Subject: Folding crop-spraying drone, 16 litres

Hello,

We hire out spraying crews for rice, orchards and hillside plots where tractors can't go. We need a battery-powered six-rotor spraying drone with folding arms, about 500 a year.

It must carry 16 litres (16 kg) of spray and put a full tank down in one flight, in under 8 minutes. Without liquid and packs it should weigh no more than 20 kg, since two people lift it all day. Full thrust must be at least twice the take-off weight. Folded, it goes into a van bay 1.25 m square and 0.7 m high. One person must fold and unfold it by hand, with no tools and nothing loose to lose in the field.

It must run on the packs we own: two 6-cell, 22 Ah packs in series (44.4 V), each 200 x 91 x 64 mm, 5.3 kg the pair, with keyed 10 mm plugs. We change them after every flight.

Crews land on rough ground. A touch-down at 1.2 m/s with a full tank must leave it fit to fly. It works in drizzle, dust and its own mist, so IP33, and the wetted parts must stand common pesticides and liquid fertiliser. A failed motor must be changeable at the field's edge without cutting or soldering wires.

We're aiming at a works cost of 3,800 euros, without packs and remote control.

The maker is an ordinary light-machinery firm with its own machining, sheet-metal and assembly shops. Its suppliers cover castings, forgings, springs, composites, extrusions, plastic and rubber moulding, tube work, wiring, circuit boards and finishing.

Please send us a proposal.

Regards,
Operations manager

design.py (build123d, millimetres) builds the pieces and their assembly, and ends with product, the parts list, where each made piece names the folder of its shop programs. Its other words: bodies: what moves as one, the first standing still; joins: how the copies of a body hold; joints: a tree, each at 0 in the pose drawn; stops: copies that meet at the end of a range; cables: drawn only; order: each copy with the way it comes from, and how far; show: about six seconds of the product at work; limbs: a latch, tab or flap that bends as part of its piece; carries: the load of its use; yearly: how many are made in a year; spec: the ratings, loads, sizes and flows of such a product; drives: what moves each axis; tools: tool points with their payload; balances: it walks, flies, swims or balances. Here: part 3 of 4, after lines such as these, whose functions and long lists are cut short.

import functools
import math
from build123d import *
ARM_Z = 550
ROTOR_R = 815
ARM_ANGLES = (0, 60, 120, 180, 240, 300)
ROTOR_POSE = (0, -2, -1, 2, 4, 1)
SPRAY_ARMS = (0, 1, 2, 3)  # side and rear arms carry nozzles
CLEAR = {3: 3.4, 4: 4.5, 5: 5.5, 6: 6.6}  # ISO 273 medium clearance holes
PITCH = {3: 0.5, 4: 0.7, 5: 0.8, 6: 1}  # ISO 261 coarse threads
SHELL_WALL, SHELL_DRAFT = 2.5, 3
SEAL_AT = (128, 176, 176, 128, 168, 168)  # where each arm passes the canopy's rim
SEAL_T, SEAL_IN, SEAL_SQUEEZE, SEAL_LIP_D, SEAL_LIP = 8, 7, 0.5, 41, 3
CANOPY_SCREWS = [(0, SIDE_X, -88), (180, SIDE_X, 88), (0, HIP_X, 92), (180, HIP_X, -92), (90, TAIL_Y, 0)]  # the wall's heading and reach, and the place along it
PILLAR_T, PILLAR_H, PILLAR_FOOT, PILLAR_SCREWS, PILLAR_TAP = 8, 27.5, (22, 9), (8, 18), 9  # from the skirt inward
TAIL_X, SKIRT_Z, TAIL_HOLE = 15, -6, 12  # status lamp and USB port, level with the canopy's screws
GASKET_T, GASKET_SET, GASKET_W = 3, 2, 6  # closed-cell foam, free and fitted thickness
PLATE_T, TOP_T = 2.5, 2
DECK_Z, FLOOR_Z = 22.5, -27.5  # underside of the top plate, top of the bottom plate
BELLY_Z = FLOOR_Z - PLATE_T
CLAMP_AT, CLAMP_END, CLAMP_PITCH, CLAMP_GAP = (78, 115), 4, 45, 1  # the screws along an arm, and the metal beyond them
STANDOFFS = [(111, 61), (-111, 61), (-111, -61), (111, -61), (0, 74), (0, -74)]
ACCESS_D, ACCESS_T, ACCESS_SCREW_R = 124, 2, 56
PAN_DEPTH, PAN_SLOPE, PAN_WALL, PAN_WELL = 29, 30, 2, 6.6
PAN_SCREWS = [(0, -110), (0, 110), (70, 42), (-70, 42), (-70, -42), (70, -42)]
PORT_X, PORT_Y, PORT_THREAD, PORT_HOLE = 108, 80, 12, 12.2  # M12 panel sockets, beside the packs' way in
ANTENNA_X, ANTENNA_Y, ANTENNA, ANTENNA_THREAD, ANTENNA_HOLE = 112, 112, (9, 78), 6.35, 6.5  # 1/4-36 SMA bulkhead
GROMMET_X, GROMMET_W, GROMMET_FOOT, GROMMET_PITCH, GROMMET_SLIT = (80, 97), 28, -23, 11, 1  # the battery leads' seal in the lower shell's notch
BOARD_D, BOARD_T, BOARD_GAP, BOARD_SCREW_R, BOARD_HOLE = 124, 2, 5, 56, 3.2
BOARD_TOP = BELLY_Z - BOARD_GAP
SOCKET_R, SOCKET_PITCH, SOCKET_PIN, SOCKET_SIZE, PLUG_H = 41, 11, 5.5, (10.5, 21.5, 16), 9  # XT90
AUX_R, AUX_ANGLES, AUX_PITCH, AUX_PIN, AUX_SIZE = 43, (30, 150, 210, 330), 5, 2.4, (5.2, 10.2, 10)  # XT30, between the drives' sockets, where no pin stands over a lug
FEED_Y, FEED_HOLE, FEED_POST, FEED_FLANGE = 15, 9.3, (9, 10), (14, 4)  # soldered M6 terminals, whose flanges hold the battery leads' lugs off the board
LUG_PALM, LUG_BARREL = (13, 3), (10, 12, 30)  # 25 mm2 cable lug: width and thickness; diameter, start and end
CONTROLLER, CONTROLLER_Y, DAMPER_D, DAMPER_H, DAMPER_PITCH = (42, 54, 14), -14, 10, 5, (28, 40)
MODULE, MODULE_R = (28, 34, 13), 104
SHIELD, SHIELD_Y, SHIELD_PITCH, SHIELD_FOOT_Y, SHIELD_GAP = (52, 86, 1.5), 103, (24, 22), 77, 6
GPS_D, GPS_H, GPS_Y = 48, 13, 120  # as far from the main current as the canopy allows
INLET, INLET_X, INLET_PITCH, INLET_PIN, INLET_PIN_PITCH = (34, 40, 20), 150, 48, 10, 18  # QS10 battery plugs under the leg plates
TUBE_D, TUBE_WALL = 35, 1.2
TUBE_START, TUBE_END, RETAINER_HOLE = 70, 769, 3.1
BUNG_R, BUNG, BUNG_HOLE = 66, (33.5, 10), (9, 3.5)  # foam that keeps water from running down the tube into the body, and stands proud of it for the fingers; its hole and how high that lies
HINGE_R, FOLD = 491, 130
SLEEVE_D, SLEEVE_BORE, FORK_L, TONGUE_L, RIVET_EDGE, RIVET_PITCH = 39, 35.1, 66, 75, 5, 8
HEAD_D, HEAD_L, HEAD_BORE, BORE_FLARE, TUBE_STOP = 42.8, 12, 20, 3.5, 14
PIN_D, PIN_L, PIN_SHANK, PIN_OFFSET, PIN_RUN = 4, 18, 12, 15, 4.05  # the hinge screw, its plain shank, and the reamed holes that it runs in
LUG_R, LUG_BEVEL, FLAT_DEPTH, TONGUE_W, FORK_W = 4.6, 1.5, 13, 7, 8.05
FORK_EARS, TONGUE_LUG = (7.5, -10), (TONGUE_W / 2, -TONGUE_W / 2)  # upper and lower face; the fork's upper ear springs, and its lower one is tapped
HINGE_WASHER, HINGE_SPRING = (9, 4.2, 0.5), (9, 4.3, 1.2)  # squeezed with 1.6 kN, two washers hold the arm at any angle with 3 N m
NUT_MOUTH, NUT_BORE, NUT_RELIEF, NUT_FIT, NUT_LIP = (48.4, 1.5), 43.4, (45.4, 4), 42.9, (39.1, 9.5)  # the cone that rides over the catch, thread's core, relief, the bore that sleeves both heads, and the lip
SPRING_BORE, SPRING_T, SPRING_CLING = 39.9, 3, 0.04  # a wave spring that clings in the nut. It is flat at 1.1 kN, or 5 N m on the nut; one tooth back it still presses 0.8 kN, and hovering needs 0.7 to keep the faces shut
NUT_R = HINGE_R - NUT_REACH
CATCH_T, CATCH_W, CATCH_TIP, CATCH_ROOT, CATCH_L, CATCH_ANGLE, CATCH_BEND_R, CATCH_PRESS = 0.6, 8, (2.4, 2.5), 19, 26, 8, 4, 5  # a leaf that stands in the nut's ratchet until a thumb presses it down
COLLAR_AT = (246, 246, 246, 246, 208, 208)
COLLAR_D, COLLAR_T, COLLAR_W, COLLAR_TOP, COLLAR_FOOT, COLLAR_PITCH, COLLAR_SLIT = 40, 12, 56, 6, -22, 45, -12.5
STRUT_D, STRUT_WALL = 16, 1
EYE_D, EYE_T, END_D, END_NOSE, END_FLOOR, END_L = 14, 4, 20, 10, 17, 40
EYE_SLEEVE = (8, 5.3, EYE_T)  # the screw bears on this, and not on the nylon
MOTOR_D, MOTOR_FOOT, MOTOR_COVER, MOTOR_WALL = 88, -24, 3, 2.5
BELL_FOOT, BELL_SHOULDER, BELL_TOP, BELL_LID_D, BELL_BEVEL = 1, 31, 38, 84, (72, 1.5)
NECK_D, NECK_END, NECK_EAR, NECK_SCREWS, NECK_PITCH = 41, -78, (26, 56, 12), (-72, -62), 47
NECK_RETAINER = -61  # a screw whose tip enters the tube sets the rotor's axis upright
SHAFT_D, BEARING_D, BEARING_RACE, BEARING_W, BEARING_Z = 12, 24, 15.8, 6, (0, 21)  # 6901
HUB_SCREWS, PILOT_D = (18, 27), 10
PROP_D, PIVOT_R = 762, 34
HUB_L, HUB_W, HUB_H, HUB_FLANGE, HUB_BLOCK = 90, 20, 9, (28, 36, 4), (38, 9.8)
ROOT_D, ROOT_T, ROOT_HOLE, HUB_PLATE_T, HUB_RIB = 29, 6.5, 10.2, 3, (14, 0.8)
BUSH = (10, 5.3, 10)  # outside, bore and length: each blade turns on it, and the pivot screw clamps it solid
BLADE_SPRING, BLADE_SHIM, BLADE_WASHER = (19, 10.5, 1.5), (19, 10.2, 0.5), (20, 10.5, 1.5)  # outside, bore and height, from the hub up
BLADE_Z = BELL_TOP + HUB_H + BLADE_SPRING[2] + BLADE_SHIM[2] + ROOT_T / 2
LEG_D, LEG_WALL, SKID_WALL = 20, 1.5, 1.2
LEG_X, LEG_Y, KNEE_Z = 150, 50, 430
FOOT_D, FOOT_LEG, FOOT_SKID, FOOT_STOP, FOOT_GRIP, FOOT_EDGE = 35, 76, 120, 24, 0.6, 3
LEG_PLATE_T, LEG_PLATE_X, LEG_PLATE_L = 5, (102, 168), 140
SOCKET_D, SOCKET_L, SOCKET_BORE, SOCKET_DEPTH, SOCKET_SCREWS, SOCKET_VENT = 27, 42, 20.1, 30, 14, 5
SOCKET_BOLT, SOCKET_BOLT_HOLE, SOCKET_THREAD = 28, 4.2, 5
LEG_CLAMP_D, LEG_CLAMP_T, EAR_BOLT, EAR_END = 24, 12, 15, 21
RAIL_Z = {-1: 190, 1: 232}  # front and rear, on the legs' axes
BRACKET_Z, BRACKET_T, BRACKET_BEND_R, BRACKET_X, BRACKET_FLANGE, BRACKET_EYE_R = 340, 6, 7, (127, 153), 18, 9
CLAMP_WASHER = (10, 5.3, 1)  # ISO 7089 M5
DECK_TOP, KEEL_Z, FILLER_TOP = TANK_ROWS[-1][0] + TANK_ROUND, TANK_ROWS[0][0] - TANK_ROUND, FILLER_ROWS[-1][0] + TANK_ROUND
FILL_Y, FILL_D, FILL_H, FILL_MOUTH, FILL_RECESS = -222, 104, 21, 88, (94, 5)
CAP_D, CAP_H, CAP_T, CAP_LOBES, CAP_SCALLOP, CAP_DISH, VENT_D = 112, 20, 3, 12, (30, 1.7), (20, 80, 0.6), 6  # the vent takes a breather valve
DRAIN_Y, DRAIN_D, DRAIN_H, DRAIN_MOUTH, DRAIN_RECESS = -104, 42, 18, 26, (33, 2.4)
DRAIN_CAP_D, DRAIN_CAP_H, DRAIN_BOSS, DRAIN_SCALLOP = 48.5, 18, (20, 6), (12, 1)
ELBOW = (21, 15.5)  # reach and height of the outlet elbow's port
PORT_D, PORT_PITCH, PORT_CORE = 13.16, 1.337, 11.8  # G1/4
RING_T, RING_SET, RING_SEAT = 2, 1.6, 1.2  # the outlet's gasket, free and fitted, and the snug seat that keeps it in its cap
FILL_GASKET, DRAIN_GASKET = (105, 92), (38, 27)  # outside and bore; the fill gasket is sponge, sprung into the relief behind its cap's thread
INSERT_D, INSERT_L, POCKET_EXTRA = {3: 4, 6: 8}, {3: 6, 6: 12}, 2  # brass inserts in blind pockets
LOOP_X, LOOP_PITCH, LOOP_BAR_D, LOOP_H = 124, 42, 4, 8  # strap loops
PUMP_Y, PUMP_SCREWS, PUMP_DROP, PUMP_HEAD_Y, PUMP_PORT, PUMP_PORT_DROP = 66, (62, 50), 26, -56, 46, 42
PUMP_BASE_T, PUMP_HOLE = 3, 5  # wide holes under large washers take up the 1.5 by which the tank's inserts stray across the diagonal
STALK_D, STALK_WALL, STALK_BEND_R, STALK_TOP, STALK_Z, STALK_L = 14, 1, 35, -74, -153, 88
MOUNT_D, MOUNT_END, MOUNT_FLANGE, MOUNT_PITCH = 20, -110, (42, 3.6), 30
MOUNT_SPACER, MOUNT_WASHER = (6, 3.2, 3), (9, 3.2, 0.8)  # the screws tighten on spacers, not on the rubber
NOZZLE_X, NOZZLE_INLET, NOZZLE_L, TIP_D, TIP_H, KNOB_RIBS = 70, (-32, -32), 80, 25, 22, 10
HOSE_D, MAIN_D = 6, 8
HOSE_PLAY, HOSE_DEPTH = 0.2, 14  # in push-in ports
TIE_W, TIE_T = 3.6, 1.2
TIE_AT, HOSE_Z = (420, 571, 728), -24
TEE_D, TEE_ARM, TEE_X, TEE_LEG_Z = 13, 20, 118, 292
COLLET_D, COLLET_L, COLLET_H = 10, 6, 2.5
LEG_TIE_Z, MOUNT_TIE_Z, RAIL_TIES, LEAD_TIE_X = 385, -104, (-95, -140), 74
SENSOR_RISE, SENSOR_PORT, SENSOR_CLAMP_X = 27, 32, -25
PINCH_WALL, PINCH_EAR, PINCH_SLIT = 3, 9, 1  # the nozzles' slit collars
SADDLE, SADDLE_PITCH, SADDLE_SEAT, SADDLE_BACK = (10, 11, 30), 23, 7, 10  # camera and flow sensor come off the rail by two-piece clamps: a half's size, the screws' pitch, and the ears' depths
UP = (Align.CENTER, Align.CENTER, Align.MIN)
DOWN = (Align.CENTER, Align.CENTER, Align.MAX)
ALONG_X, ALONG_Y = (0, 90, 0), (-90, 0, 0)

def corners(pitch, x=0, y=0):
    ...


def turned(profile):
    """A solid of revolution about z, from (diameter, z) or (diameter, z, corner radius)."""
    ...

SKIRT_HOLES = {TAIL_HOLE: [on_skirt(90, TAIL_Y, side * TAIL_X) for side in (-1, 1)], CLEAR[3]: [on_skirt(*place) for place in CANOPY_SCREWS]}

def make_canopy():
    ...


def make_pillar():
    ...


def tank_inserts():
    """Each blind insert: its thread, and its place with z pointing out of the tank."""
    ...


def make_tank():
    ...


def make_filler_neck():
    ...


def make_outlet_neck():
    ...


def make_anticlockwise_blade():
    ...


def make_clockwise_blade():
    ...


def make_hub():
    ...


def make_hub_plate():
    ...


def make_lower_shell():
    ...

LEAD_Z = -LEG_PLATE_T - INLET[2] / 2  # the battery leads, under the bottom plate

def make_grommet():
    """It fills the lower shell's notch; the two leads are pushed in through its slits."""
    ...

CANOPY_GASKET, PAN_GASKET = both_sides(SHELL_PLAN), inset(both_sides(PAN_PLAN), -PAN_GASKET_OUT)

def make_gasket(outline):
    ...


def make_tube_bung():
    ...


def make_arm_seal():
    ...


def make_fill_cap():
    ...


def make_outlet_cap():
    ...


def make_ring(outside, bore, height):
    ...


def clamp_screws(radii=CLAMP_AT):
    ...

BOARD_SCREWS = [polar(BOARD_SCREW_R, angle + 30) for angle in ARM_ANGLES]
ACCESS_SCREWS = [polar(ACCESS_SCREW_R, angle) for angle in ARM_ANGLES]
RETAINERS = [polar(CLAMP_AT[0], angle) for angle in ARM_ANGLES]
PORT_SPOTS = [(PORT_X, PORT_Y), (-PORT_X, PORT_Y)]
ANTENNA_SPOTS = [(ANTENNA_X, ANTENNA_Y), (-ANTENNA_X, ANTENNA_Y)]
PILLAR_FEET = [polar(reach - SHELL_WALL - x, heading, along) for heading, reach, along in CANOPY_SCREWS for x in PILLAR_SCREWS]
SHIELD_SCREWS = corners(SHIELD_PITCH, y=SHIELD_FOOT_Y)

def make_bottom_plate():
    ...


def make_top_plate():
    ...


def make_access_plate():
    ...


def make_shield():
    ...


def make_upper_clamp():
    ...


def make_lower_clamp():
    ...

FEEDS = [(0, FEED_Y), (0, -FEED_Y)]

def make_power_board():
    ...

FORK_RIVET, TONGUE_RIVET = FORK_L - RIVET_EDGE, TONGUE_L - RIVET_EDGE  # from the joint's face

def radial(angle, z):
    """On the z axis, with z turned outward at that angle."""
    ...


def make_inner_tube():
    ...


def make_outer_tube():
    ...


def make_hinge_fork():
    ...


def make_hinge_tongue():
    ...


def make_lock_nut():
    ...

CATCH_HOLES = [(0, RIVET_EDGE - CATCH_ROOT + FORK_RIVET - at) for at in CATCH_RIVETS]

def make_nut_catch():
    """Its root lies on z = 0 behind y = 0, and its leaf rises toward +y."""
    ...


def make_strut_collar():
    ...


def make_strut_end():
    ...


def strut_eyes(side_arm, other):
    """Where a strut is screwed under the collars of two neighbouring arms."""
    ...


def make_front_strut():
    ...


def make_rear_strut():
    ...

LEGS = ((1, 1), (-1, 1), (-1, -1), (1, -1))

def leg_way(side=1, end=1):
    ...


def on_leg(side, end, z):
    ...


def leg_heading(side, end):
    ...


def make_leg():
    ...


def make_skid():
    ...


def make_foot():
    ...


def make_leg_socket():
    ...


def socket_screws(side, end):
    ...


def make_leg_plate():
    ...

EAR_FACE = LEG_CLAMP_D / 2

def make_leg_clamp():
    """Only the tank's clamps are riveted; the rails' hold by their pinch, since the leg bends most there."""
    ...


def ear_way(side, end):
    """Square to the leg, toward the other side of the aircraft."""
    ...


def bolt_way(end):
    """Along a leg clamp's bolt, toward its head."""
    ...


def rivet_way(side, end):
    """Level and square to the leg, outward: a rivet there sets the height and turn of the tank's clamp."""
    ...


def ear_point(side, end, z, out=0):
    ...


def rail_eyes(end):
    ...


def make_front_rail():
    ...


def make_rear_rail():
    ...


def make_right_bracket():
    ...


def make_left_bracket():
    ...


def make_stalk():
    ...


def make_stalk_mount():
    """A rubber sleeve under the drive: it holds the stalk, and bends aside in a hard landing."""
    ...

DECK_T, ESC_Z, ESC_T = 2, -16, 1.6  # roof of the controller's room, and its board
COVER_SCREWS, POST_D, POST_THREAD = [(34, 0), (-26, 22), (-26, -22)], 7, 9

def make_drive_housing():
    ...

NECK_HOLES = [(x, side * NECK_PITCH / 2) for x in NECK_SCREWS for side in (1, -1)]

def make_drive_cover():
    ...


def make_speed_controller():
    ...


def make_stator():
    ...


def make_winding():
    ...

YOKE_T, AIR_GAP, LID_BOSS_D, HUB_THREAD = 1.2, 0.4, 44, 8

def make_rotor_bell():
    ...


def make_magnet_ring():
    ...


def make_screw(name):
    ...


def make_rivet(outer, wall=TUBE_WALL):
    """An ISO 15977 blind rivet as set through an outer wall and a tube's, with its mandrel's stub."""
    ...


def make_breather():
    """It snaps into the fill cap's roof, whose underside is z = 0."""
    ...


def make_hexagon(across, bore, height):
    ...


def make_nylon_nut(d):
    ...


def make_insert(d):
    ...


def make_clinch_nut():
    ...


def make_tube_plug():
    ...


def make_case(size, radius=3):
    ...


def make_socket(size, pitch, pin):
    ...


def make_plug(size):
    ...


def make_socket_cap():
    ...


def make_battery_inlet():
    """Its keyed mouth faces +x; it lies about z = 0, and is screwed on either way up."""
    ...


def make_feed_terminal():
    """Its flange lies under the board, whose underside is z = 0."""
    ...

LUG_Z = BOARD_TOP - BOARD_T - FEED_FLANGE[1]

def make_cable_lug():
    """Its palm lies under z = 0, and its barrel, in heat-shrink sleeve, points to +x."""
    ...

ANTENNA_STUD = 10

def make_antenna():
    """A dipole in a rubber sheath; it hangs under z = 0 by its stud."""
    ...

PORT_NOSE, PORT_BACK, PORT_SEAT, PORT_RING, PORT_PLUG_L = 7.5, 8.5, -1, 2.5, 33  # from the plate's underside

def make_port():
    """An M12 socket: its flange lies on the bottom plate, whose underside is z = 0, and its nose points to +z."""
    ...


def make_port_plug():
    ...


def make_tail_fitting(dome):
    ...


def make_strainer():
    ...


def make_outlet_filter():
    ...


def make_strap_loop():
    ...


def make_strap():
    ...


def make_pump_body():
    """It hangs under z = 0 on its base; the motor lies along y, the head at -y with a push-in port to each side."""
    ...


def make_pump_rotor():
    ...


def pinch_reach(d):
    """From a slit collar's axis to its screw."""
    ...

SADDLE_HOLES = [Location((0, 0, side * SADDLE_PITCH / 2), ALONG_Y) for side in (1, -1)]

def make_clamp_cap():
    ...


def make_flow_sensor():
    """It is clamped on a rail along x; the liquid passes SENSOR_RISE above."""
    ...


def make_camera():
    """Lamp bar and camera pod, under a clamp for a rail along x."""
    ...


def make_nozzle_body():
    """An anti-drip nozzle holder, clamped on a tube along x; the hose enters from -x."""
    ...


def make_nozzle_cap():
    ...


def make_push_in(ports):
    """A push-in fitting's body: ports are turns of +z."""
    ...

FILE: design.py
def make_collet(hose_d):
    """A push-in fitting's release collar; the body's mouth is z = 0."""
    return turned([(hose_d + HOSE_PLAY, -COLLET_L), (COLLET_D, -COLLET_L), (COLLET_D, 0), (TEE_D - 1, 0), (TEE_D - 1, COLLET_H, 0.6), (hose_d + HOSE_PLAY, COLLET_H)])


def make_outlet_elbow():
    """Its stud points to -z and its tube goes in from +x."""
    with BuildPart() as elbow:
        add(make_hexagon(16, 5.6, 5.5))
        Cylinder(PORT_D / 2, 7, align=DOWN)
        Cylinder(7.5, ELBOW[1], align=UP)
        with Locations(Location((0, 0, ELBOW[1]), ALONG_X)):
            Sphere(7.5)
            Cylinder(7.5, ELBOW[0], align=UP)
            Cylinder(2.8, ELBOW[0], align=UP, mode=Mode.SUBTRACT)
            with Locations((0, 0, ELBOW[0])):
                Cylinder(COLLET_D / 2, COLLET_L, align=DOWN, mode=Mode.SUBTRACT)
        with Locations((0, 0, ELBOW[1])):
            Cylinder(2.8, 2 * ELBOW[1], align=DOWN, mode=Mode.SUBTRACT)
    return elbow.part


def make_tie(d, other_d, apart):
    """A cable tie round a tube on the z axis and a hose or fitting at +x."""
    def loop(t):
        a, b = d / 2 + t, other_d / 2 + t
        turn = math.degrees(math.acos((a - b) / apart))
        with BuildSketch() as face:
            with BuildLine():
                large, small = CenterArc((0, 0), a, turn, 360 - 2 * turn), CenterArc((apart, 0), b, -turn, 2 * turn)
                Line(large @ 1, small @ 0)
                Line(small @ 1, large @ 0)
            make_face()
        return face.sketch
    with BuildPart() as tie:
        extrude(loop(TIE_T), amount=TIE_W / 2, both=True)
        with Locations((apart + other_d / 2 + 2.5, 0)):
            Box(4.6, 6.4, 6.2)
        extrude(loop(0), amount=TIE_W, both=True, mode=Mode.SUBTRACT)
    return tie.part


# Where the pieces go

def frame(origin, x, z):
    return Location(Plane(origin, x_dir=x, z_dir=z))


def facing(origin, z):
    return Location(Plane(origin, z_dir=z))


def spot(place, *point):
    return (place * Pos(*point)).position


BODY = Pos(0, 0, ARM_Z)
FLIP = Rot(180, 0, 0)
OUTWARD, INWARD = frame((0, 0, 0), (0, 1, 0), (1, 0, 0)), frame((0, 0, 0), (0, 1, 0), (-1, 0, 0))  # z along an arm
HANGING = frame((0, 0, 0), (0, 0, -1), (1, 0, 0))  # z along an arm, x downward
ARMS = [BODY * Rot(0, 0, angle) for angle in ARM_ANGLES]
DRIVES = [arm * Pos(ROTOR_R, 0) for arm in ARMS]
ROTORS = [drive * Rot(0, 0, turn) for drive, turn in zip(DRIVES, ROTOR_POSE)]
HUBS = [rotor * Rot(0, 0, 90) for rotor in ROTORS]
PIVOTS = [[hub * Rot(0, 0, turn) * Pos(PIVOT_R, 0, BLADE_Z) for turn in (0, 180)] for hub in HUBS]
BLADE_SEATS = [pivot * Pos(0, 0, BELL_TOP + HUB_H - BLADE_Z) for pivot in sum(PIVOTS, [])]
SPRAYERS = [DRIVES[k] for k in SPRAY_ARMS]
MOUNT_SEATS = [drive * Pos(0, side * MOUNT_PITCH / 2, MOTOR_FOOT) * FLIP for drive in SPRAYERS for side in (1, -1)]
NOZZLES = [drive * Pos(NOZZLE_X, 0, STALK_Z) for drive in SPRAYERS]
SLIT_SIDES, SIDE_ARMS = (-1, -1, 1, 1, -1, 1), (0, 3)  # each collar is pinched by a strut's screw; those of the side arms carry a second strut
COLLARS = [arm * Pos(r, 0) * Rot(0, 0, 90 - 90 * side) * Pos(-COLLAR_T / 2, 0) * OUTWARD for arm, r, side in zip(ARMS, COLLAR_AT, SLIT_SIDES)]
TOP_Z = DECK_Z + TOP_T
GEAR_Z = BELLY_Z - LEG_PLATE_T
CONTROLLER_Z = TOP_Z + ACCESS_T + DAMPER_H
SHIELD_Z = TOP_Z + SHIELD_GAP
MODULES = {name: BODY * Rot(0, 0, angle) * Pos(MODULE_R, 0, FLOOR_Z) for name, angle in (("expansion", 30), ("radio", 150), ("power", 210))}
MOTOR_SOCKETS = [arm * Pos(SOCKET_R, 0, BOARD_TOP) for arm in ARMS]
AUX_SOCKETS = [BODY * Rot(0, 0, angle) * Pos(AUX_R, 0, BOARD_TOP) for angle in AUX_ANGLES]
PORTS = [BODY * Pos(x, y, BELLY_Z) * FLIP for x, y in PORT_SPOTS]
TAIL_PLACES, SKIRT_SCREWS = [[BODY * place for place in SKIRT_HOLES[d]] for d in (TAIL_HOLE, CLEAR[3])]
PILLARS = [BODY * Rot(0, 0, heading) * frame((reach - SHELL_WALL, along + PILLAR_T / 2, FLOOR_Z), (1, 0, 0), (0, -1, 0)) for heading, reach, along in CANOPY_SCREWS]
PINS = [arm * Pos(HINGE_R, PIN_OFFSET) for arm in ARMS]
CATCHES = [arm * frame((HINGE_R - FORK_L + CATCH_ROOT, -SLEEVE_D / 2, 0), (0, 0, -1), (0, -1, 0)) for arm in ARMS]
SLEEVE_WALL = (SLEEVE_D - TUBE_D) / 2
GEARS = [BODY * Rot(0, 0, turn) for turn in (0, 180)]
INLETS = [gear * Pos(INLET_X, 0, BELLY_Z + LEAD_Z) for gear in GEARS]
LUGS = [gear * Pos(0, FEED_Y, LUG_Z) for gear in GEARS]
LONG_SCREWS = [(x, y) for x, y in clamp_screws() + STANDOFFS if abs(x) > LEG_PLATE_X[0]]  # these also hold the leg plates
SHORT_SCREWS = [p for p in clamp_screws() + STANDOFFS if p not in LONG_SCREWS]
LEG_SOCKETS = [Pos(side * LEG_X, end * LEG_Y, ARM_Z + GEAR_Z) * Rot(0, 0, leg_heading(side, end)) for side, end in LEGS]
FEET = [frame(on_leg(side, end, FOOT_D / 2), (0, -end, 0), Vector(0, end, 0).cross(leg_way(side, end))) for side, end in LEGS]
CLAMP_SITES = [(side, end, z) for side, end in LEGS for z in (BRACKET_Z, RAIL_Z[end])]
BRACKETS = {(side, end): frame(ear_point(side, end, BRACKET_Z, -EAR_FACE), (-end, 0, 0), bolt_way(end)) for side, end in LEGS}
STRUTS = [(strut_eyes(*pair), Vector(0, 0, 1)) for pair in ((0, 5), (3, 4), (0, 1), (3, 2))] + [(rail_eyes(end), bolt_way(end)) for end in (-1, 1)]
STRUT_ENDS = [frame(a, normal.cross(b - a), b - a) for eyes, normal in STRUTS for a, b in (eyes, eyes[::-1])]
STRUT_TUBES = [end * Pos(0, 0, END_FLOOR) for end in STRUT_ENDS[::2]]

RAIL, REAR_RAIL = [Pos(0, rail_eyes(end)[0].Y, rail_eyes(end)[0].Z) for end in (-1, 1)]
CLAMP_CAPS = [RAIL * Pos(x, 0) * Rot(0, 0, 180) for x in (0, SENSOR_CLAMP_X)]
FILL_MOUTH_AT = Pos(0, FILL_Y, FILLER_TOP + FILL_H)
DRAIN_MOUTH_AT = Pos(0, DRAIN_Y, KEEL_Z - DRAIN_H) * FLIP
FILL_CAP_AT = FILL_MOUTH_AT * Pos(0, 0, GASKET_SET)
ELBOW_AT = DRAIN_MOUTH_AT * Pos(0, 0, RING_SET + CAP_T + DRAIN_BOSS[1])
PUMP = Pos(0, PUMP_Y, KEEL_Z)
PUMP_SEATS = [PUMP * Pos(x, y, -PUMP_BASE_T) * FLIP for x, y in corners(PUMP_SCREWS)]
LOOPS = [Pos(side * LOOP_X, 0, DECK_TOP) for side in (1, -1)]
TEE_PORTS = ((0, 0, 0), (180, 0, 0), (0, 90, 0))
RAIL_TEE_RISE, LEG_TEE_RISE = (STRUT_D + TEE_D) / 2, (LEG_D + TEE_D) / 2
TEES = [RAIL * frame((TEE_X, 0, RAIL_TEE_RISE), (0, 1, 0), (1, 0, 0)),
        *[frame(on_leg(side, -1, TEE_LEG_Z) + bolt_way(-1) * LEG_TEE_RISE, ear_way(side, -1), -leg_way(side, -1)) for side in (1, -1)]]
TEE_MOUTHS = [[tee * Rot(*turn) * Pos(0, 0, TEE_ARM) for turn in TEE_PORTS] for tee in TEES]
TIE_SHIFT = 0.75 * TEE_ARM
HOSE_BORE = HOSE_D + 0.4
LEG_HOSE_RISE, RAIL_HOSE_RISE, MOUNT_HOSE_RISE = [(d + HOSE_BORE) / 2 + 1 for d in (LEG_D, STRUT_D, MOUNT_D)]
LEG_TIES = [frame(on_leg(side, end, LEG_TIE_Z), bolt_way(end), -leg_way(side, end)) for side, end in LEGS]


def shifted(places, *by):
    return [place * Pos(*by) for place in places]


def on_body(points, z, turn=Location()):
    return [BODY * Pos(x, y, z) * turn for x, y in points]


def under_collar(k, side):
    """Where a strut's screw bears, on the slit (1) or the solid side (-1) of a collar."""
    return COLLARS[k] * facing((side * COLLAR_PITCH / 2, COLLAR_FOOT - EYE_T, COLLAR_T / 2), (0, -1, 0))


def under_clamp(side, end, z, by=0):
    """On a leg clamp's bolt, where its washer lies."""
    return facing(ear_point(side, end, z, -EAR_FACE - BRACKET_T * (z == BRACKET_Z) - by), -bolt_way(end))


if __name__ == "__main__":
    def copies(piece, places):
        return [place * piece for place in places]

    assembly = Compound(children=[
        BODY * Pos(0, 0, BELLY_Z) * make_bottom_plate(),  # Bottom plate-1
        BODY * Pos(0, 0, DECK_Z) * make_top_plate(),  # Top plate-1
        BODY * Pos(0, 0, TOP_Z) * make_access_plate(),  # Access plate-1
        BODY * make_canopy(),  # Canopy-1
        BODY * Pos(0, 0, BELLY_Z) * make_lower_shell(),  # Lower shell-1
        BODY * Pos(0, 0, FLOOR_Z) * make_gasket(CANOPY_GASKET),  # Canopy gasket-1
        BODY * Pos(0, 0, BELLY_Z - GASKET_T) * make_gasket(PAN_GASKET),  # Shell gasket-1
        *copies(make_arm_seal(), [arm * Pos(r - SEAL_IN, 0) * OUTWARD for arm, r in zip(ARMS, SEAL_AT)]),  # Arm seal
        *copies(make_lower_clamp(), [arm * Pos(CLAMP_AT[1] + CLAMP_END, 0) * INWARD for arm in ARMS]),  # Lower clamp
        *copies(make_upper_clamp(), [arm * Pos(CLAMP_AT[0] - CLAMP_END, 0) * OUTWARD for arm in ARMS]),  # Upper clamp
        *copies(make_ring(8, 4, DECK_Z - FLOOR_Z), on_body(STANDOFFS, FLOOR_Z)),  # Standoff
        *copies(make_screw("ISO7380 M4x35"), on_body(clamp_screws(), TOP_Z)),  # Clamp screw
        *copies(make_screw("ISO7380 M4x10"), on_body(SHORT_SCREWS, BELLY_Z, FLIP)),  # Bottom screw
        *copies(make_screw("ISO7380 M4x10"), on_body(STANDOFFS, TOP_Z)),  # Standoff screw
        *copies(make_screw("ISO7380 M3x10"), on_body(RETAINERS, TOP_Z)),  # Retaining screw
        *copies(make_clinch_nut(), on_body(BOARD_SCREWS + PAN_SCREWS, FLOOR_Z) + on_body(ACCESS_SCREWS + SHIELD_SCREWS, DECK_Z, FLIP)),  # Press-in nut
        *copies(make_screw("ISO7380 M3x8"), on_body(ACCESS_SCREWS, TOP_Z + ACCESS_T)),  # Access screw
        *copies(make_screw("ISO7380 M3x8"), on_body(PAN_SCREWS, BELLY_Z - PAN_WALL, FLIP)),  # Shell screw
        *copies(make_pillar(), PILLARS),  # Canopy pillar
        *copies(make_screw("ISO7380 M3x10"), on_body(PILLAR_FEET, BELLY_Z, FLIP)),  # Pillar screw
        *copies(make_screw("ISO7380 M3x8"), SKIRT_SCREWS),  # Canopy screw

        BODY * Pos(0, 0, BOARD_TOP - BOARD_T) * make_power_board(),  # Power board-1
        *copies(make_ring(6, 3.2, BOARD_GAP), on_body(BOARD_SCREWS, BOARD_TOP)),  # Board spacer
        *copies(make_screw("ISO7380 M3x12"), on_body(BOARD_SCREWS, BOARD_TOP - BOARD_T, FLIP)),  # Board screw
        *copies(make_socket(SOCKET_SIZE, SOCKET_PITCH, SOCKET_PIN), MOTOR_SOCKETS),  # Motor socket
        *copies(make_plug(SOCKET_SIZE), shifted(MOTOR_SOCKETS, 0, 0, SOCKET_SIZE[2])),  # Motor plug
        *copies(make_socket(AUX_SIZE, AUX_PITCH, AUX_PIN), AUX_SOCKETS),  # Spare socket
        *copies(make_plug(AUX_SIZE), shifted(AUX_SOCKETS[::2], 0, 0, AUX_SIZE[2])),  # Module plug
        *copies(make_socket_cap(), shifted(AUX_SOCKETS[1::2], 0, 0, AUX_SIZE[2])),  # Socket cap
        *copies(make_feed_terminal(), on_body(FEEDS, BOARD_TOP - BOARD_T)),  # Feed terminal
        *copies(make_cable_lug(), LUGS),  # Cable lug
        *copies(make_screw("ISO7380 M6x12"), [lug * Pos(0, 0, -LUG_PALM[1]) * FLIP for lug in LUGS]),  # Lug screw
        *copies(make_grommet(), [gear * Pos(GROMMET_X[0], 0, BELLY_Z) * OUTWARD for gear in GEARS]),  # Grommet
        *copies(make_battery_inlet(), [INLETS[0], INLETS[1] * FLIP]),  # Battery plug
        *copies(make_screw("ISO7380 M3x25"), [inlet * Pos(0, side * INLET_PITCH / 2, -INLET[2] / 2) * FLIP for inlet in INLETS for side in (1, -1)]),  # Plug screw
        PORTS[0] * make_port(),  # Port-1
        PORTS[1] * make_port(),  # Camera port-1
        *copies(make_hexagon(14, PORT_THREAD, 2), PORTS),  # Port nut
        *copies(make_hexagon(15, TAIL_HOLE, 2.5), shifted(TAIL_PLACES, 0, 0, -SHELL_WALL - 2.5)),  # Panel nut
        PORTS[0] * make_port_plug(),  # Port plug-1
        PORTS[1] * make_port_plug(),  # Camera plug-1
        *copies(make_antenna(), on_body(ANTENNA_SPOTS, BELLY_Z)),  # Antenna
        *copies(make_hexagon(8, ANTENNA_THREAD, 2), on_body(ANTENNA_SPOTS, FLOOR_Z)),  # Antenna nut
        *copies(turned([(0, 0), (DAMPER_D, 0), (DAMPER_D, DAMPER_H), (0, DAMPER_H)]), on_body(corners(DAMPER_PITCH, y=CONTROLLER_Y), TOP_Z + ACCESS_T)),  # Damper
        BODY * Pos(0, CONTROLLER_Y, CONTROLLER_Z) * make_case(CONTROLLER),  # Flight controller-1
        MODULES["expansion"] * make_case(MODULE),  # Expansion unit-1
        MODULES["radio"] * make_case(MODULE),  # Radio receiver-1
        MODULES["power"] * make_case(MODULE),  # Power module-1
        BODY * Pos(0, SHIELD_Y, SHIELD_Z) * make_shield(),  # Shield-1
        *copies(make_ring(6, 3.2, SHIELD_GAP), on_body(SHIELD_SCREWS, TOP_Z)),  # Shield spacer
        *copies(make_screw("ISO7380 M3x12"), on_body(SHIELD_SCREWS, SHIELD_Z + SHIELD[2])),  # Shield screw
        BODY * Pos(0, GPS_Y, SHIELD_Z + SHIELD[2]) * turned([(0, 0), (GPS_D, 0), (GPS_D, GPS_H, 5), (0, GPS_H)]),  # Satellite receiver-1
        TAIL_PLACES[0] * make_tail_fitting(3.5),  # Status lamp-1
        TAIL_PLACES[1] * make_tail_fitting(1),  # USB port-1

        *copies(make_inner_tube(), [arm * Pos(TUBE_START, 0) * OUTWARD for arm in ARMS]),  # Inner tube
        *copies(make_tube_bung(), [arm * Pos(BUNG_R, 0) * OUTWARD for arm in ARMS]),  # Tube bung
        *copies(make_outer_tube(), [arm * Pos(HINGE_R + TUBE_STOP, 0) * OUTWARD for arm in ARMS]),  # Outer tube
        *copies(make_hinge_fork(), [arm * Pos(HINGE_R, 0) * OUTWARD for arm in ARMS]),  # Hinge fork
        *copies(make_hinge_tongue(), [arm * Pos(HINGE_R, 0) * INWARD for arm in ARMS]),  # Hinge tongue
        *copies(make_ring(*HINGE_WASHER), [pin * turn * Pos(0, 0, TONGUE_W / 2) for pin in PINS for turn in (Location(), FLIP)]),  # Hinge washer
        *copies(make_ring(*HINGE_SPRING), shifted(PINS, 0, 0, FORK_EARS[0])),  # Hinge spring
        *copies(make_screw(f"ISO7380 M{PIN_D}x{PIN_L}"), shifted(PINS, 0, 0, FORK_EARS[0] + HINGE_SPRING[2])),  # Hinge pin
        *copies(make_lock_nut(), [arm * Pos(NUT_R, 0) * OUTWARD for arm in ARMS]),  # Lock nut
        *copies(make_nut_catch(), CATCHES),  # Nut catch
        *copies(make_rivet(SLEEVE_WALL + CATCH_T), [catch * Pos(x, y, CATCH_T) for catch in CATCHES for x, y in CATCH_HOLES]),  # Catch rivet
        *copies(make_ring(NUT_FIT + SPRING_CLING, SPRING_BORE, SPRING_T), [arm * Pos(HINGE_R + HEAD_L, 0) * OUTWARD for arm in ARMS]),  # Wave spring
        *copies(make_rivet(SLEEVE_WALL), [arm * facing((HINGE_R - FORK_RIVET, SLEEVE_D / 2, 0), (0, 1, 0)) for arm in ARMS]),  # Fork rivet
        *copies(make_rivet(SLEEVE_WALL), [arm * facing((HINGE_R + TONGUE_RIVET, side * SLEEVE_D / 2, 0), (0, side, 0)) for arm in ARMS for side in (1, -1)]),  # Tongue rivet
        *copies(make_strut_collar(), COLLARS),  # Strut collar
        *copies(make_screw("ISO7380 M3x12"), [collar * radial(180, COLLAR_T / 2) * Pos(0, 0, COLLAR_W / 2) for collar in COLLARS]),  # Collar screw
        *copies(make_strut_end(), STRUT_ENDS),  # Strut end
        *copies(make_ring(*EYE_SLEEVE), [end * Rot(*ALONG_Y) * Pos(0, 0, -EYE_T / 2) for end in STRUT_ENDS]),  # Eye sleeve
        *copies(make_front_strut(), STRUT_TUBES[:2]),  # Front strut
        *copies(make_rear_strut(), STRUT_TUBES[2:4]),  # Rear strut
        *copies(make_screw("ISO7380 M5x25"), [under_collar(k, 1) for k in range(6)]),  # Strut screw
        *copies(make_screw("ISO7380 M5x16"), [under_collar(k, -1) for k in SIDE_ARMS]),  # Short strut screw

        *copies(make_drive_housing(), DRIVES),  # Drive housing
        *copies(make_drive_cover(), DRIVES),  # Drive cover
        *copies(make_speed_controller(), DRIVES),  # Speed controller
        *copies(make_stator(), DRIVES),  # Stator
        *copies(make_winding(), DRIVES),  # Winding
        *copies(make_ring(BEARING_D, BEARING_RACE + 0.2, BEARING_W), [drive * Pos(0, 0, z) for drive in DRIVES for z in BEARING_Z]),  # Bearing outer ring
        *copies(make_ring(BEARING_RACE, SHAFT_D, BEARING_W), [drive * Pos(0, 0, z) for drive in DRIVES for z in BEARING_Z]),  # Bearing inner ring
        *copies(make_rotor_bell(), ROTORS),  # Rotor bell
        *copies(make_magnet_ring(), ROTORS),  # Magnet ring
        *copies(make_ring(BEARING_RACE - 0.4, SHAFT_D - 0.5, 1), shifted(ROTORS, 0, 0, -1)),  # Shaft circlip
        *copies(make_screw("ISO4762 M3x12"), [drive * Pos(x, y, NECK_EAR[2] / 2 - 1) for drive in DRIVES for x, y in NECK_HOLES]),  # Socket screw
        *copies(make_screw("ISO7380 M3x6"), shifted(DRIVES, NECK_RETAINER, 0, NECK_D / 2)),  # Drive screw
        *copies(make_screw("ISO7380 M3x16"), [drive * Pos(x, y, MOTOR_FOOT) * FLIP for drive in DRIVES for x, y in COVER_SCREWS]),  # Cover screw

        *copies(make_hub(), shifted(HUBS, 0, 0, BELL_TOP)),  # Hub
        *copies(make_hub_plate(), shifted(HUBS, 0, 0, BELL_TOP + HUB_H + BUSH[2])),  # Hub plate
        *copies(make_anticlockwise_blade(), sum(PIVOTS[::2], [])),  # Anticlockwise blade
        *copies(make_clockwise_blade(), sum(PIVOTS[1::2], [])),  # Clockwise blade
        *copies(make_ring(*BUSH), BLADE_SEATS),  # Blade bush
        *copies(make_ring(*BLADE_SPRING), BLADE_SEATS),  # Blade spring
        *copies(make_ring(*BLADE_SHIM), shifted(BLADE_SEATS, 0, 0, BLADE_SPRING[2])),  # Blade shim
        *copies(make_ring(*BLADE_WASHER), shifted(sum(PIVOTS, []), 0, 0, ROOT_T / 2)),  # Blade washer
        *copies(make_screw("ISO4762 M5x20"), shifted(BLADE_SEATS, 0, 0, BUSH[2] + HUB_PLATE_T)),  # Pivot screw
        *copies(make_screw("ISO4762 M3x10"), [hub * Pos(x, y, BELL_TOP + HUB_FLANGE[2]) for hub in HUBS for x, y in corners(HUB_SCREWS)]),  # Hub screw

        *copies(make_leg_plate(), shifted(GEARS, 0, 0, GEAR_Z)),  # Leg plate
        *copies(make_screw("ISO7380 M4x16"), on_body(LONG_SCREWS, GEAR_Z, FLIP)),  # Gear screw
        *copies(make_leg_socket(), LEG_SOCKETS),  # Leg socket
        *copies(make_screw(f"ISO4762 M{SOCKET_THREAD}x16"), on_body([p for leg in LEGS for p in socket_screws(*leg)], BELLY_Z)),  # Leg socket screw
        *copies(make_leg(), shifted(LEG_SOCKETS, 0, 0, SOCKET_DEPTH - SOCKET_L)),  # Leg
        *copies(make_screw("ISO4762 M4x35"), [socket * facing((0, SOCKET_D / 2, -SOCKET_BOLT), (0, 1, 0)) for socket in LEG_SOCKETS]),  # Leg bolt
        *copies(make_nylon_nut(4), [socket * facing((0, -SOCKET_D / 2, -SOCKET_BOLT), (0, -1, 0)) for socket in LEG_SOCKETS]),  # Leg nut
        *copies(make_foot(), FEET),  # Foot
        *copies(make_skid(), [facing(on_leg(side, -1, FOOT_D / 2) + (0, FOOT_STOP, 0), (0, 1, 0)) for side in (1, -1)]),  # Skid
        *copies(make_leg_clamp(), [frame(on_leg(side, end, z), ear_way(side, end), leg_way(side, end) * side * end) * Pos(0, 0, -LEG_CLAMP_T / 2) for side, end, z in CLAMP_SITES]),  # Leg clamp
        *copies(make_rivet((LEG_CLAMP_D - LEG_D) / 2, LEG_WALL), [facing(on_leg(*leg, BRACKET_Z) + rivet_way(*leg) * LEG_CLAMP_D / 2, rivet_way(*leg)) for leg in LEGS]),  # Clamp rivet
        *copies(make_screw("ISO7380 M5x40"), [facing(ear_point(side, end, z, EAR_FACE + EYE_T * (z != BRACKET_Z)), bolt_way(end)) for side, end, z in CLAMP_SITES]),  # Clamp bolt
        *copies(make_ring(*CLAMP_WASHER), [under_clamp(*site) for site in CLAMP_SITES]),  # Clamp washer
        *copies(make_nylon_nut(5), [under_clamp(*site, CLAMP_WASHER[2]) for site in CLAMP_SITES]),  # Clamp nut
        STRUT_TUBES[4] * make_front_rail(),  # Front rail-1
        STRUT_TUBES[5] * make_rear_rail(),  # Rear rail-1
        *copies(make_right_bracket(), [BRACKETS[leg] for leg in LEGS[::2]]),  # Right-hand bracket
        *copies(make_left_bracket(), [BRACKETS[leg] for leg in LEGS[1::2]]),  # Left-hand bracket
        RAIL * make_camera(),  # Camera-1

        Location() * make_tank(),  # Tank-1
        *copies(make_insert(6), [place for size, place in tank_inserts() if size == 6]),  # Large insert
        *copies(make_insert(3), [place for size, place in tank_inserts() if size == 3]),  # Small insert
        *copies(make_screw("ISO7380 M6x16"), [place * Pos(0, 0, BRACKET_T) for size, place in tank_inserts() if size == 6]),  # Tank screw
        FILL_MOUTH_AT * make_filler_neck(),  # Filler neck-1
        DRAIN_MOUTH_AT * make_outlet_neck(),  # Outlet neck-1
        FILL_MOUTH_AT * Pos(0, 0, -FILL_RECESS[1]) * make_strainer(),  # Strainer-1
        FILL_CAP_AT * Pos(0, 0, -GASKET_T) * make_ring(*FILL_GASKET, GASKET_T),  # Fill gasket-1
        FILL_CAP_AT * make_fill_cap(),  # Fill cap-1
        FILL_CAP_AT * make_breather(),  # Breather valve-1
        DRAIN_MOUTH_AT * Pos(0, 0, -DRAIN_RECESS[1]) * make_outlet_filter(),  # Outlet filter-1
        DRAIN_MOUTH_AT * make_ring(*DRAIN_GASKET, RING_T),  # Outlet gasket-1
        DRAIN_MOUTH_AT * Pos(0, 0, RING_SET) * make_outlet_cap(),  # Outlet cap-1
        ELBOW_AT * make_outlet_elbow(),  # Outlet elbow-1
        ELBOW_AT * Location((ELBOW[0], 0, ELBOW[1]), ALONG_X) * make_collet(MAIN_D),  # Elbow collar-1
        *copies(make_strap_loop(), LOOPS),  # Strap loop
        *copies(make_screw("ISO7380 M3x8"), [loop * Pos(0, side * LOOP_PITCH / 2, 2) for loop in LOOPS for side in (1, -1)]),  # Loop screw
        Pos(0, 0, DECK_TOP + LOOP_H) * make_strap(),  # Battery strap-1
        PUMP * make_pump_body(),  # Pump body-1
        PUMP * make_pump_rotor(),  # Pump rotor-1
        *copies(make_ring(*MOUNT_WASHER), PUMP_SEATS),  # Pump washer
        *copies(make_screw("ISO7380 M3x8"), shifted(PUMP_SEATS, 0, 0, MOUNT_WASHER[2])),  # Pump screw
        RAIL * make_flow_sensor(),  # Flow sensor-1
        *copies(make_clamp_cap(), CLAMP_CAPS),  # Clamp cap
        *copies(make_screw("ISO7380 M3x16"), [cap * hole * Pos(0, 0, SADDLE_SEAT) for cap in CLAMP_CAPS for hole in SADDLE_HOLES]),  # Rail screw
        TEES[0] * make_push_in(TEE_PORTS),  # Rail tee-1
        TEE_MOUTHS[0][1] * make_collet(MAIN_D),  # Main collar-1
        *copies(make_collet(HOSE_D), TEE_MOUTHS[0][::2]),  # Branch collar
        *copies(make_push_in(TEE_PORTS), TEES[1:]),  # Leg tee
        *copies(make_collet(HOSE_D), TEE_MOUTHS[1] + TEE_MOUTHS[2]),  # Tee collar

        *copies(make_stalk_mount(), shifted(SPRAYERS, 0, 0, MOTOR_FOOT)),  # Stalk mount
        *copies(make_ring(*MOUNT_SPACER), MOUNT_SEATS),  # Mount spacer
        *copies(make_ring(*MOUNT_WASHER), shifted(MOUNT_SEATS, 0, 0, MOUNT_SPACER[2])),  # Mount washer
        *copies(make_screw("ISO7380 M3x10"), shifted(MOUNT_SEATS, 0, 0, MOUNT_SPACER[2] + MOUNT_WASHER[2])),  # Mount screw
        *copies(make_stalk(), shifted(SPRAYERS, 0, 0, STALK_TOP)),  # Stalk
        *copies(make_tube_plug(), [drive * Location((STALK_L, 0, STALK_Z), ALONG_X) for drive in SPRAYERS]),  # Stalk plug
        *copies(make_nozzle_body(), NOZZLES),  # Nozzle body
        *copies(make_nozzle_cap(), shifted(NOZZLES, 0, 0, -NOZZLE_L)),  # Nozzle cap
        *copies(make_screw("ISO7380 M3x10"), [nozzle * Rot(90, 0, 0) * Pos(0, pinch_reach(STALK_D), PINCH_EAR / 2) for nozzle in NOZZLES]),  # Nozzle screw
        *copies(make_tie(TUBE_D, HOSE_BORE, -HOSE_Z), [ARMS[k] * Pos(r, 0) * HANGING for k in SPRAY_ARMS for r in TIE_AT]),  # Arm tie
        *copies(make_tie(MOUNT_D - 1.4, HOSE_BORE, MOUNT_HOSE_RISE), [drive * Pos(0, 0, MOUNT_TIE_Z) * Rot(0, 0, 180) for drive in SPRAYERS]),  # Stalk tie
        *copies(make_tie(LEG_D, HOSE_BORE, LEG_HOSE_RISE), LEG_TIES),  # Leg tie
        *copies(make_tie(STRUT_D, HOSE_BORE, RAIL_HOSE_RISE), [RAIL * frame((x, 0, 0), (0, 0, 1), (1, 0, 0)) for x in RAIL_TIES] + [REAR_RAIL * Pos(x, 0) * HANGING for x in (LEAD_TIE_X, -LEAD_TIE_X)]),  # Rail tie
        RAIL * frame((TEE_X + TIE_SHIFT, 0, 0), (0, 0, 1), (1, 0, 0)) * make_tie(STRUT_D, TEE_D, RAIL_TEE_RISE),  # Rail tee tie-1
        *copies(make_tie(LEG_D, TEE_D, LEG_TEE_RISE), [frame(on_leg(side, -1, TEE_LEG_Z) - leg_way(side, -1) * TIE_SHIFT, bolt_way(-1), leg_way(side, -1)) for side in (1, -1)]),  # Leg tee tie
    ])


# The product

def named(piece, *numbers):
    return [f"{piece}-{n}" for n in numbers]


def first(piece, count):
    return named(piece, *range(1, count + 1))


def share(piece, k, each=1):
    """The copies of a piece that belong to the kth arm, leg or side."""
    return named(piece, *range(k * each + 1, (k + 1) * each + 1))


def blades(k):
    return share("Clockwise blade" if k % 2 else "Anticlockwise blade", k // 2, 2)


def xyz(vector):
    return [round(v, 3) for v in Vector(vector)]


def way(place, *direction):
    return xyz(spot(place, *direction) - place.position)


def thread(male, d, pitch, start, end):
    return {"male": male, "d": d, "pitch": pitch, "from": list(start), "to": list(end)}


def pinch_thread(place, d):
    return thread(False, 3, PITCH[3], *[xyz(spot(place, 0, pinch_reach(d), -z / 2)) for z in (PINCH_SLIT, PINCH_EAR)])


def saddle_threads(x):
    return [thread(False, 3, PITCH[3], (x, PINCH_SLIT / 2, z), (x, SADDLE_BACK, z)) for z in (SADDLE_PITCH / 2, -SADDLE_PITCH / 2)]


def made(name, material, finish, **more):
    return {name: {"folder": name.lower().replace(" ", "_").replace("-", "_"), "material": material, "finish": finish, **more}}


def bought(name, what, material, finish, grams, **more):
    return {name: {"bought": what, "material": material, "finish": finish, "grams": grams, **more}}


ALLOY, HARD_ALLOY = "aluminium 6061-T6", "aluminium 7075-T6"
BLACK, RED, WHITE = "black anodised", "#f0241c plastic", "#f4f5f2 plastic"
LAMINATE = "phenolic laminate"
NYLON = "PA6-GF30"
DRIVE = "integrated propeller drive: 8118 brushless outrunner motor 100 KV with 80 A FOC speed controller, 44.4 V, 15 kgf, for 35 mm tube"
PUMP_UNIT = "diaphragm pump with brushless motor and driver, 44.4 V 60 W, 5 L/min, 3.5 bar, push-in ports for 8 mm hose"
NOZZLE = "anti-drip nozzle holder for 14 mm tube, push-in inlet for 6 mm hose, with 100 mesh tip strainer and flat fan tip 110-015, 0.6 L/min at 3 bar"
RAIL_TEE, LEG_TEE = "push-in reducing tee, 8 mm hose to two of 6 mm, 10 bar", "push-in tee for 6 mm hose, 10 bar"

ELBOW_UNIT = "tank outlet fitting, angled and swivelling, G1/4 stud with O-ring, push-in for 8 mm hose, 10 bar"
RIVET = "blind rivet ISO 15977, 3.2 x 8, aluminium"
PUMP_LINK, CAMERA_LINK = "M12 connector, A-coded, 5 pins, IP67, 60 V 4 A", "M12 connector, D-coded, 4 pins, IP67, 60 V 4 A"  # IEC 61076-2-101; neither plug fits the other's socket
PORT_THREADS, PLUG_THREADS = [thread(True, PORT_THREAD, 1, (0, 0, -PLATE_T), (0, 0, PORT_NOSE))], [thread(False, PORT_THREAD, 1, (0, 0, PORT_RING), (0, 0, PORT_NOSE))]
ANTENNA_PITCH = 0.706  # 36 threads an inch
TAIL_THREAD = thread(True, TAIL_HOLE, 0.75, (0, 0, 0), (0, 0, -12))
TIE = "cable tie 3.6 x 200, nylon, 180 N"
# Every screw without a lock nut is set with medium thread locker. The lock nuts' square threads are greased.
STANDARD = {
    "ISO7380 M4x35": ["Clamp screw"], "ISO7380 M4x10": ["Bottom screw", "Standoff screw"], "ISO7380 M4x16": ["Gear screw"],
    "ISO7380 M3x10": ["Retaining screw", "Pillar screw", "Mount screw", "Nozzle screw"], "ISO7380 M3x12": ["Board screw", "Shield screw", "Collar screw"], "ISO7380 M3x16": ["Cover screw", "Rail screw"],
    "ISO7380 M3x8": ["Access screw", "Shell screw", "Canopy screw", "Loop screw", "Pump screw"], "ISO7380 M3x6": ["Drive screw"], "ISO7380 M3x25": ["Plug screw"], "CLINCH M3": ["Press-in nut"],
    "ISO7380 M5x16": ["Short strut screw"], "ISO7380 M5x25": ["Strut screw"], "ISO7380 M5x40": ["Clamp bolt"], "ISO7380 M6x12": ["Lug screw"], "ISO7380 M6x16": ["Tank screw"],
    "ISO4762 M3x12": ["Socket screw"], "ISO4762 M3x10": ["Hub screw"], "ISO4762 M4x35": ["Leg bolt"], "ISO4762 M5x16": ["Leg socket screw"], "ISO4762 M5x20": ["Pivot screw"],
    "ISO10511 M4": ["Leg nut"], "ISO7040 M5": ["Clamp nut"], "ISO7089 M5": ["Clamp washer"],
}

pieces = {
    **made("Bottom plate", ALLOY, BLACK), **made("Top plate", ALLOY, BLACK), **made("Access plate", LAMINATE, "#232427 plastic"),
    **made("Canopy", "ASA", RED), **made("Lower shell", "ASA", RED),
    **made("Canopy gasket", "foam", "black rubber"), **made("Shell gasket", "foam", "black rubber"), **made("Tube bung", "foam", "black rubber"),
    **made("Arm seal", "rubber EPDM", "black rubber"), **made("Grommet", "rubber EPDM", "black rubber"), **made("Canopy pillar", ALLOY, BLACK),
    **made("Lower clamp", ALLOY, BLACK), **made("Upper clamp", ALLOY, BLACK), **made("Power board", "FR4", "green"), **made("Shield", "aluminium 5052-H32", "aluminium"),
    **made("Inner tube", ALLOY, BLACK), **made("Outer tube", ALLOY, BLACK),
    **made("Hinge fork", HARD_ALLOY, BLACK), **made("Hinge tongue", HARD_ALLOY, BLACK), **made("Lock nut", ALLOY, BLACK),
    **made("Nut catch", "stainless spring steel 301", "blackened steel"),
    **made("Strut collar", ALLOY, BLACK), **made("Strut end", NYLON, "black plastic"), **made("Front strut", ALLOY, BLACK), **made("Rear strut", ALLOY, BLACK),
    **made("Hub", ALLOY, BLACK), **made("Hub plate", HARD_ALLOY, BLACK),
    **made("Anticlockwise blade", NYLON, "#3c4450 plastic"), **made("Clockwise blade", NYLON, "#3c4450 plastic"),
    **made("Leg plate", HARD_ALLOY, BLACK), **made("Leg socket", ALLOY, BLACK), **made("Leg", HARD_ALLOY, BLACK), **made("Skid", ALLOY, BLACK),
    **made("Foot", "rubber EPDM", "#f0301e rubber"), **made("Leg clamp", ALLOY, BLACK), **made("Front rail", ALLOY, BLACK), **made("Rear rail", ALLOY, BLACK),
    **made("Right-hand bracket", "aluminium 5052-H32", BLACK), **made("Left-hand bracket", "aluminium 5052-H32", BLACK),
    **made("Tank", "HDPE", WHITE),
    **made("Filler neck", "HDPE", WHITE), **made("Outlet neck", "HDPE", WHITE), **made("Fill cap", "PP", "black plastic"),
    **made("Outlet cap", "PP", "black plastic", threads=[thread(False, PORT_D, PORT_PITCH, (0, 0, CAP_T + DRAIN_BOSS[1]), (0, 0, 0))]),
    **made("Fill gasket", "foam", "black rubber"), **made("Outlet gasket", "rubber FKM", "black rubber"),
    **made("Stalk mount", "rubber EPDM", "black rubber"), **made("Stalk", ALLOY, BLACK),

    **{name: {"bought": what, "finish": "stainless steel"} for what, names in STANDARD.items() for name in names},
    "Small insert": {"bought": "INSERT M3x6"},
    **bought("Large insert", "knurled brass heat-set bush, M6 x 12, for an 8 mm hole", "brass", "brass", 3, threads=[thread(False, 6, PITCH[6], (0, 0, 0), (0, 0, -INSERT_L[6]))]),
    **bought("Standoff", "aluminium round spacer M4 x 50, threaded, outside 8", "aluminium", "red anodised", 5, threads=[thread(False, 4, PITCH[4], (0, 0, 0), (0, 0, DECK_Z - FLOOR_Z))]),
    **bought("Eye sleeve", "knurled compression limiter for M5, 5.3 x 8 x 4, stainless", "stainless steel", "stainless steel", 0.9),
    **bought("Board spacer", "aluminium round spacer M3 x 5, plain, outside 6", "aluminium", "aluminium", 0.3),
    **bought("Shield spacer", "aluminium round spacer M3 x 6, plain, outside 6", "aluminium", "aluminium", 0.3),
    **bought("Mount spacer", "aluminium round spacer M3 x 3, plain, outside 6", "aluminium", "aluminium", 0.2),
    **{k: v for name in ("Mount washer", "Pump washer") for k, v in bought(name, "large washer ISO7093 M3, 9 x 0.8, stainless", "stainless steel", "stainless steel", 0.4).items()},
    **bought("Blade bush", "aluminium round spacer M5 x 10, plain, outside 10", "aluminium", "aluminium", 1.5),
    **bought("Blade spring", "wave spring washer 10.5 x 19 x 0.3, stainless, 100 N at 1.5 mm", "stainless steel", "stainless steel", 0.5),
    **bought("Blade shim", "shim ring 10.2 x 19 x 0.5, stainless", "stainless steel", "stainless steel", 0.8),
    **bought("Blade washer", "ptfe washer M10, 10.5 x 20 x 1.5", "PTFE", "black plastic", 0.75),
    **bought("Hinge pin", "button head pivot screw M4 x 18 with a 12 mm plain shank, stainless A4-80", "stainless steel", "stainless steel", 2.1, threads=[thread(True, PIN_D, PITCH[PIN_D], (0, 0, -PIN_SHANK), (0, 0, -PIN_L))]),
    **bought("Hinge spring", "conical spring washer DIN 6796, 4.3 x 9 x 1, stainless, 1.3 high when free", "stainless steel", "stainless steel", 0.4),
    **bought("Hinge washer", "friction washer 4.2 x 9 x 0.5, phenolic laminate", "phenolic laminate", "brown plastic", 0.1),
    **{k: v for name in ("Fork rivet", "Tongue rivet", "Catch rivet", "Clamp rivet") for k, v in bought(name, RIVET, "aluminium", "aluminium", 0.3, set=True).items()},
    **bought("Wave spring", "nested wave spring washer 39.9 x 42.9 x 3, clinging in its bore, five turns of 0.6 with six waves, stainless 17-7PH, an open coil, 43.5 across and 3.5 high when free, 1100 N pressed flat", "stainless steel", "stainless steel", 4),

    **bought("Drive housing", DRIVE, "aluminium", BLACK, 150, threads=[thread(False, 3, PITCH[3], (x, y, -1), (x, y, -1 - NECK_EAR[2] / 2)) for x, y in NECK_HOLES]
             + [thread(False, 3, PITCH[3], (x, y, ESC_Z + ESC_T), (x, y, ESC_Z + ESC_T + POST_THREAD)) for x, y in COVER_SCREWS]
             + [thread(False, 3, PITCH[3], (NECK_RETAINER, 0, NECK_D / 2), (NECK_RETAINER, 0, TUBE_D / 2))]),
    **bought("Drive cover", DRIVE, "aluminium", BLACK, 45, threads=[thread(False, 3, PITCH[3], (0, s * MOUNT_PITCH / 2, MOTOR_FOOT), (0, s * MOUNT_PITCH / 2, ESC_Z - 1)) for s in (1, -1)]),
    **bought("Speed controller", DRIVE, "FR4", "green", 70),
    **bought("Stator", DRIVE, "electrical steel", "steel", 250), **bought("Winding", DRIVE, "copper", "copper", 150),
    **bought("Bearing outer ring", DRIVE, "bearing steel", "steel", 8), **bought("Bearing inner ring", DRIVE, "bearing steel", "steel", 3),
    **bought("Rotor bell", DRIVE, "aluminium and steel", BLACK, 150, threads=[thread(False, 3, PITCH[3], (y, x, BELL_TOP), (y, x, BELL_TOP - HUB_THREAD)) for x, y in corners(HUB_SCREWS)]),
    **bought("Magnet ring", DRIVE, "NdFeB", "nickel", 60), **bought("Shaft circlip", DRIVE, "spring steel", "blackened steel", 0.6),

    **bought("Motor socket", "XT90 board socket, 2 poles, 90 A", "nylon and brass", "yellow plastic", 7),
    **bought("Motor plug", "XT90 cable plug, 2 poles, 90 A", "nylon and brass", "yellow plastic", 8),
    **bought("Spare socket", "XT30 board socket, 2 poles, 30 A", "nylon and brass", "yellow plastic", 1),
    **bought("Module plug", "XT30 cable plug, 2 poles, 30 A", "nylon and brass", "yellow plastic", 1.2),
    **bought("Socket cap", "XT30 dust cap", "TPU", "black plastic", 0.3),
    **bought("Battery plug", "QS10 anti-spark battery connector, keyed, 2 poles of 10 mm, 200 A, 400 A for 30 s, for a 22.2 V 22 Ah pack", "nylon and brass", "black plastic", 45),
    **bought("Feed terminal", "solder-in power terminal, M6, 9 mm body, tinned brass, 200 A, 400 A for 30 s", "brass", "tin", 5, threads=[thread(False, 6, PITCH[6], (0, 0, -FEED_FLANGE[1]), (0, 0, FEED_POST[1]))]),
    **bought("Cable lug", "crimp cable lug for 25 mm2, M6, tinned copper", "copper", "tin", 10),
    **bought("Port", PUMP_LINK + ", panel socket", "zinc", "nickel", 6, threads=PORT_THREADS), **bought("Camera port", CAMERA_LINK + ", panel socket", "zinc", "nickel", 6, threads=PORT_THREADS),
    **bought("Antenna", "2.4 GHz dipole antenna, 2 dBi, with SMA bulkhead stud and coaxial tail", "TPU and brass", "black plastic", 8, threads=[thread(True, ANTENNA_THREAD, ANTENNA_PITCH, (0, 0, ANTENNA_STUD), (0, 0, 0))]),
    **bought("Antenna nut", "SMA panel nut 1/4-36, 8 across flats", "brass", "brass", 0.4, threads=[thread(False, ANTENNA_THREAD, ANTENNA_PITCH, (0, 0, 0), (0, 0, 2))]),
    **bought("Port nut", "panel nut M12 x 1, 14 across flats", "brass", "nickel", 1, threads=[thread(False, PORT_THREAD, 1, (0, 0, 0), (0, 0, 2))]),
    **bought("Panel nut", "panel nut M12 x 0.75", "brass", "nickel", 1.5, threads=[thread(False, TAIL_HOLE, 0.75, (0, 0, 0), (0, 0, 2.5))]),
    **bought("Port plug", PUMP_LINK + ", cable plug", "zinc", "nickel", 9, threads=PLUG_THREADS), **bought("Camera plug", CAMERA_LINK + ", cable plug", "zinc", "nickel", 9, threads=PLUG_THREADS),
    **bought("Damper", "anti-vibration pad 10 x 5, adhesive on both faces", "rubber", "blue rubber", 0.5),
    **bought("Flight controller", "agricultural flight controller with inertial sensors, barometer and current-limited outputs, 5 V 3 W", "aluminium", "dark grey anodised", 65),
    **bought("Expansion unit", "pump and flow sensor expansion unit, 44.4 V in, fused 3 A", "aluminium", "dark grey anodised", 25),
    **bought("Radio receiver", "2.4 GHz radio receiver with video link and two antenna sockets, 12 channels, 5 V 2 W", "ABS", "black plastic", 18),
    **bought("Power module", "power module 11 to 60 V in, two separately limited outputs of 5 V 3 A, fused, with voltage sensor", "aluminium", "dark grey anodised", 35),
    **bought("Satellite receiver", "GNSS receiver with compass, 5 V 0.5 W", "ABS", "black plastic", 32),
    **bought("Status lamp", "sealed RGB status lamp for a 12 mm hole, 5 V 1 W", "PC", "clear", 5, threads=[TAIL_THREAD]),
    **bought("USB port", "capped USB panel socket for a 12 mm hole, 5 V", "PA6", "black plastic", 6, threads=[TAIL_THREAD]),
    **bought("Camera", "FPV camera with two lamps and a two-piece clamp for 16 mm tube, 5 V 5 W", "ABS", "black plastic", 58, threads=saddle_threads(0)),
    **bought("Clamp cap", "outer half of a clamp for 16 mm tube, two M3 holes 23 apart, as supplied with its unit", "PA6-GF30", "black plastic", 2),

    **bought("Pump body", PUMP_UNIT, "PP and aluminium", "black plastic", 300), **bought("Pump rotor", PUMP_UNIT, "steel", "steel", 90),
    **bought("Flow sensor", "turbine flow sensor 0.3 to 6 L/min, 5 V, push-in ports for 8 mm hose, with a two-piece clamp for 16 mm tube", "acetal", "black plastic", 33, threads=saddle_threads(SENSOR_CLAMP_X)),
    **bought("Strainer", "filler strainer basket 87 mm", "PP", "white plastic", 18),
    **bought("Outlet filter", "suction filter thimble 24 x 45, 80 mesh", "PP and stainless steel", "yellow plastic", 5),
    **bought("Outlet elbow", ELBOW_UNIT, "PBT", "black plastic", 21, threads=[thread(True, PORT_D, PORT_PITCH, (0, 0, 0), (0, 0, -7))]),
    **bought("Elbow collar", ELBOW_UNIT, "acetal", "blue plastic", 0.4),
    **bought("Breather valve", "two-way breather and relief valve for a 6 mm hole, opens at 5 mbar", "rubber FKM", "black rubber", 0.5, flexible=True),
    **bought("Rail tee", RAIL_TEE, "PBT", "black plastic", 8), **bought("Main collar", RAIL_TEE, "acetal", "blue plastic", 0.3), **bought("Branch collar", RAIL_TEE, "acetal", "blue plastic", 0.3),
    **bought("Leg tee", LEG_TEE, "PBT", "black plastic", 8), **bought("Tee collar", LEG_TEE, "acetal", "blue plastic", 0.3),
    **bought("Nozzle body", NOZZLE, "acetal", "black plastic", 38,
             threads=[pinch_thread(Rot(90, 0, 0), STALK_D), thread(True, 19, 1.5, (0, 0, -NOZZLE_L), (0, 0, 6 - NOZZLE_L))]),
    **bought("Nozzle cap", NOZZLE, "acetal", "#12b878 plastic", 8, threads=[thread(False, 19, 1.5, (0, 0, 6), (0, 0, 0))]),
    **bought("Stalk plug", "ribbed end plug for 14 x 1 tube", "LDPE", "black plastic", 0.8),
    **bought("Strap loop", "footman loop for 20 mm webbing", "PA6", "black plastic", 1.5),
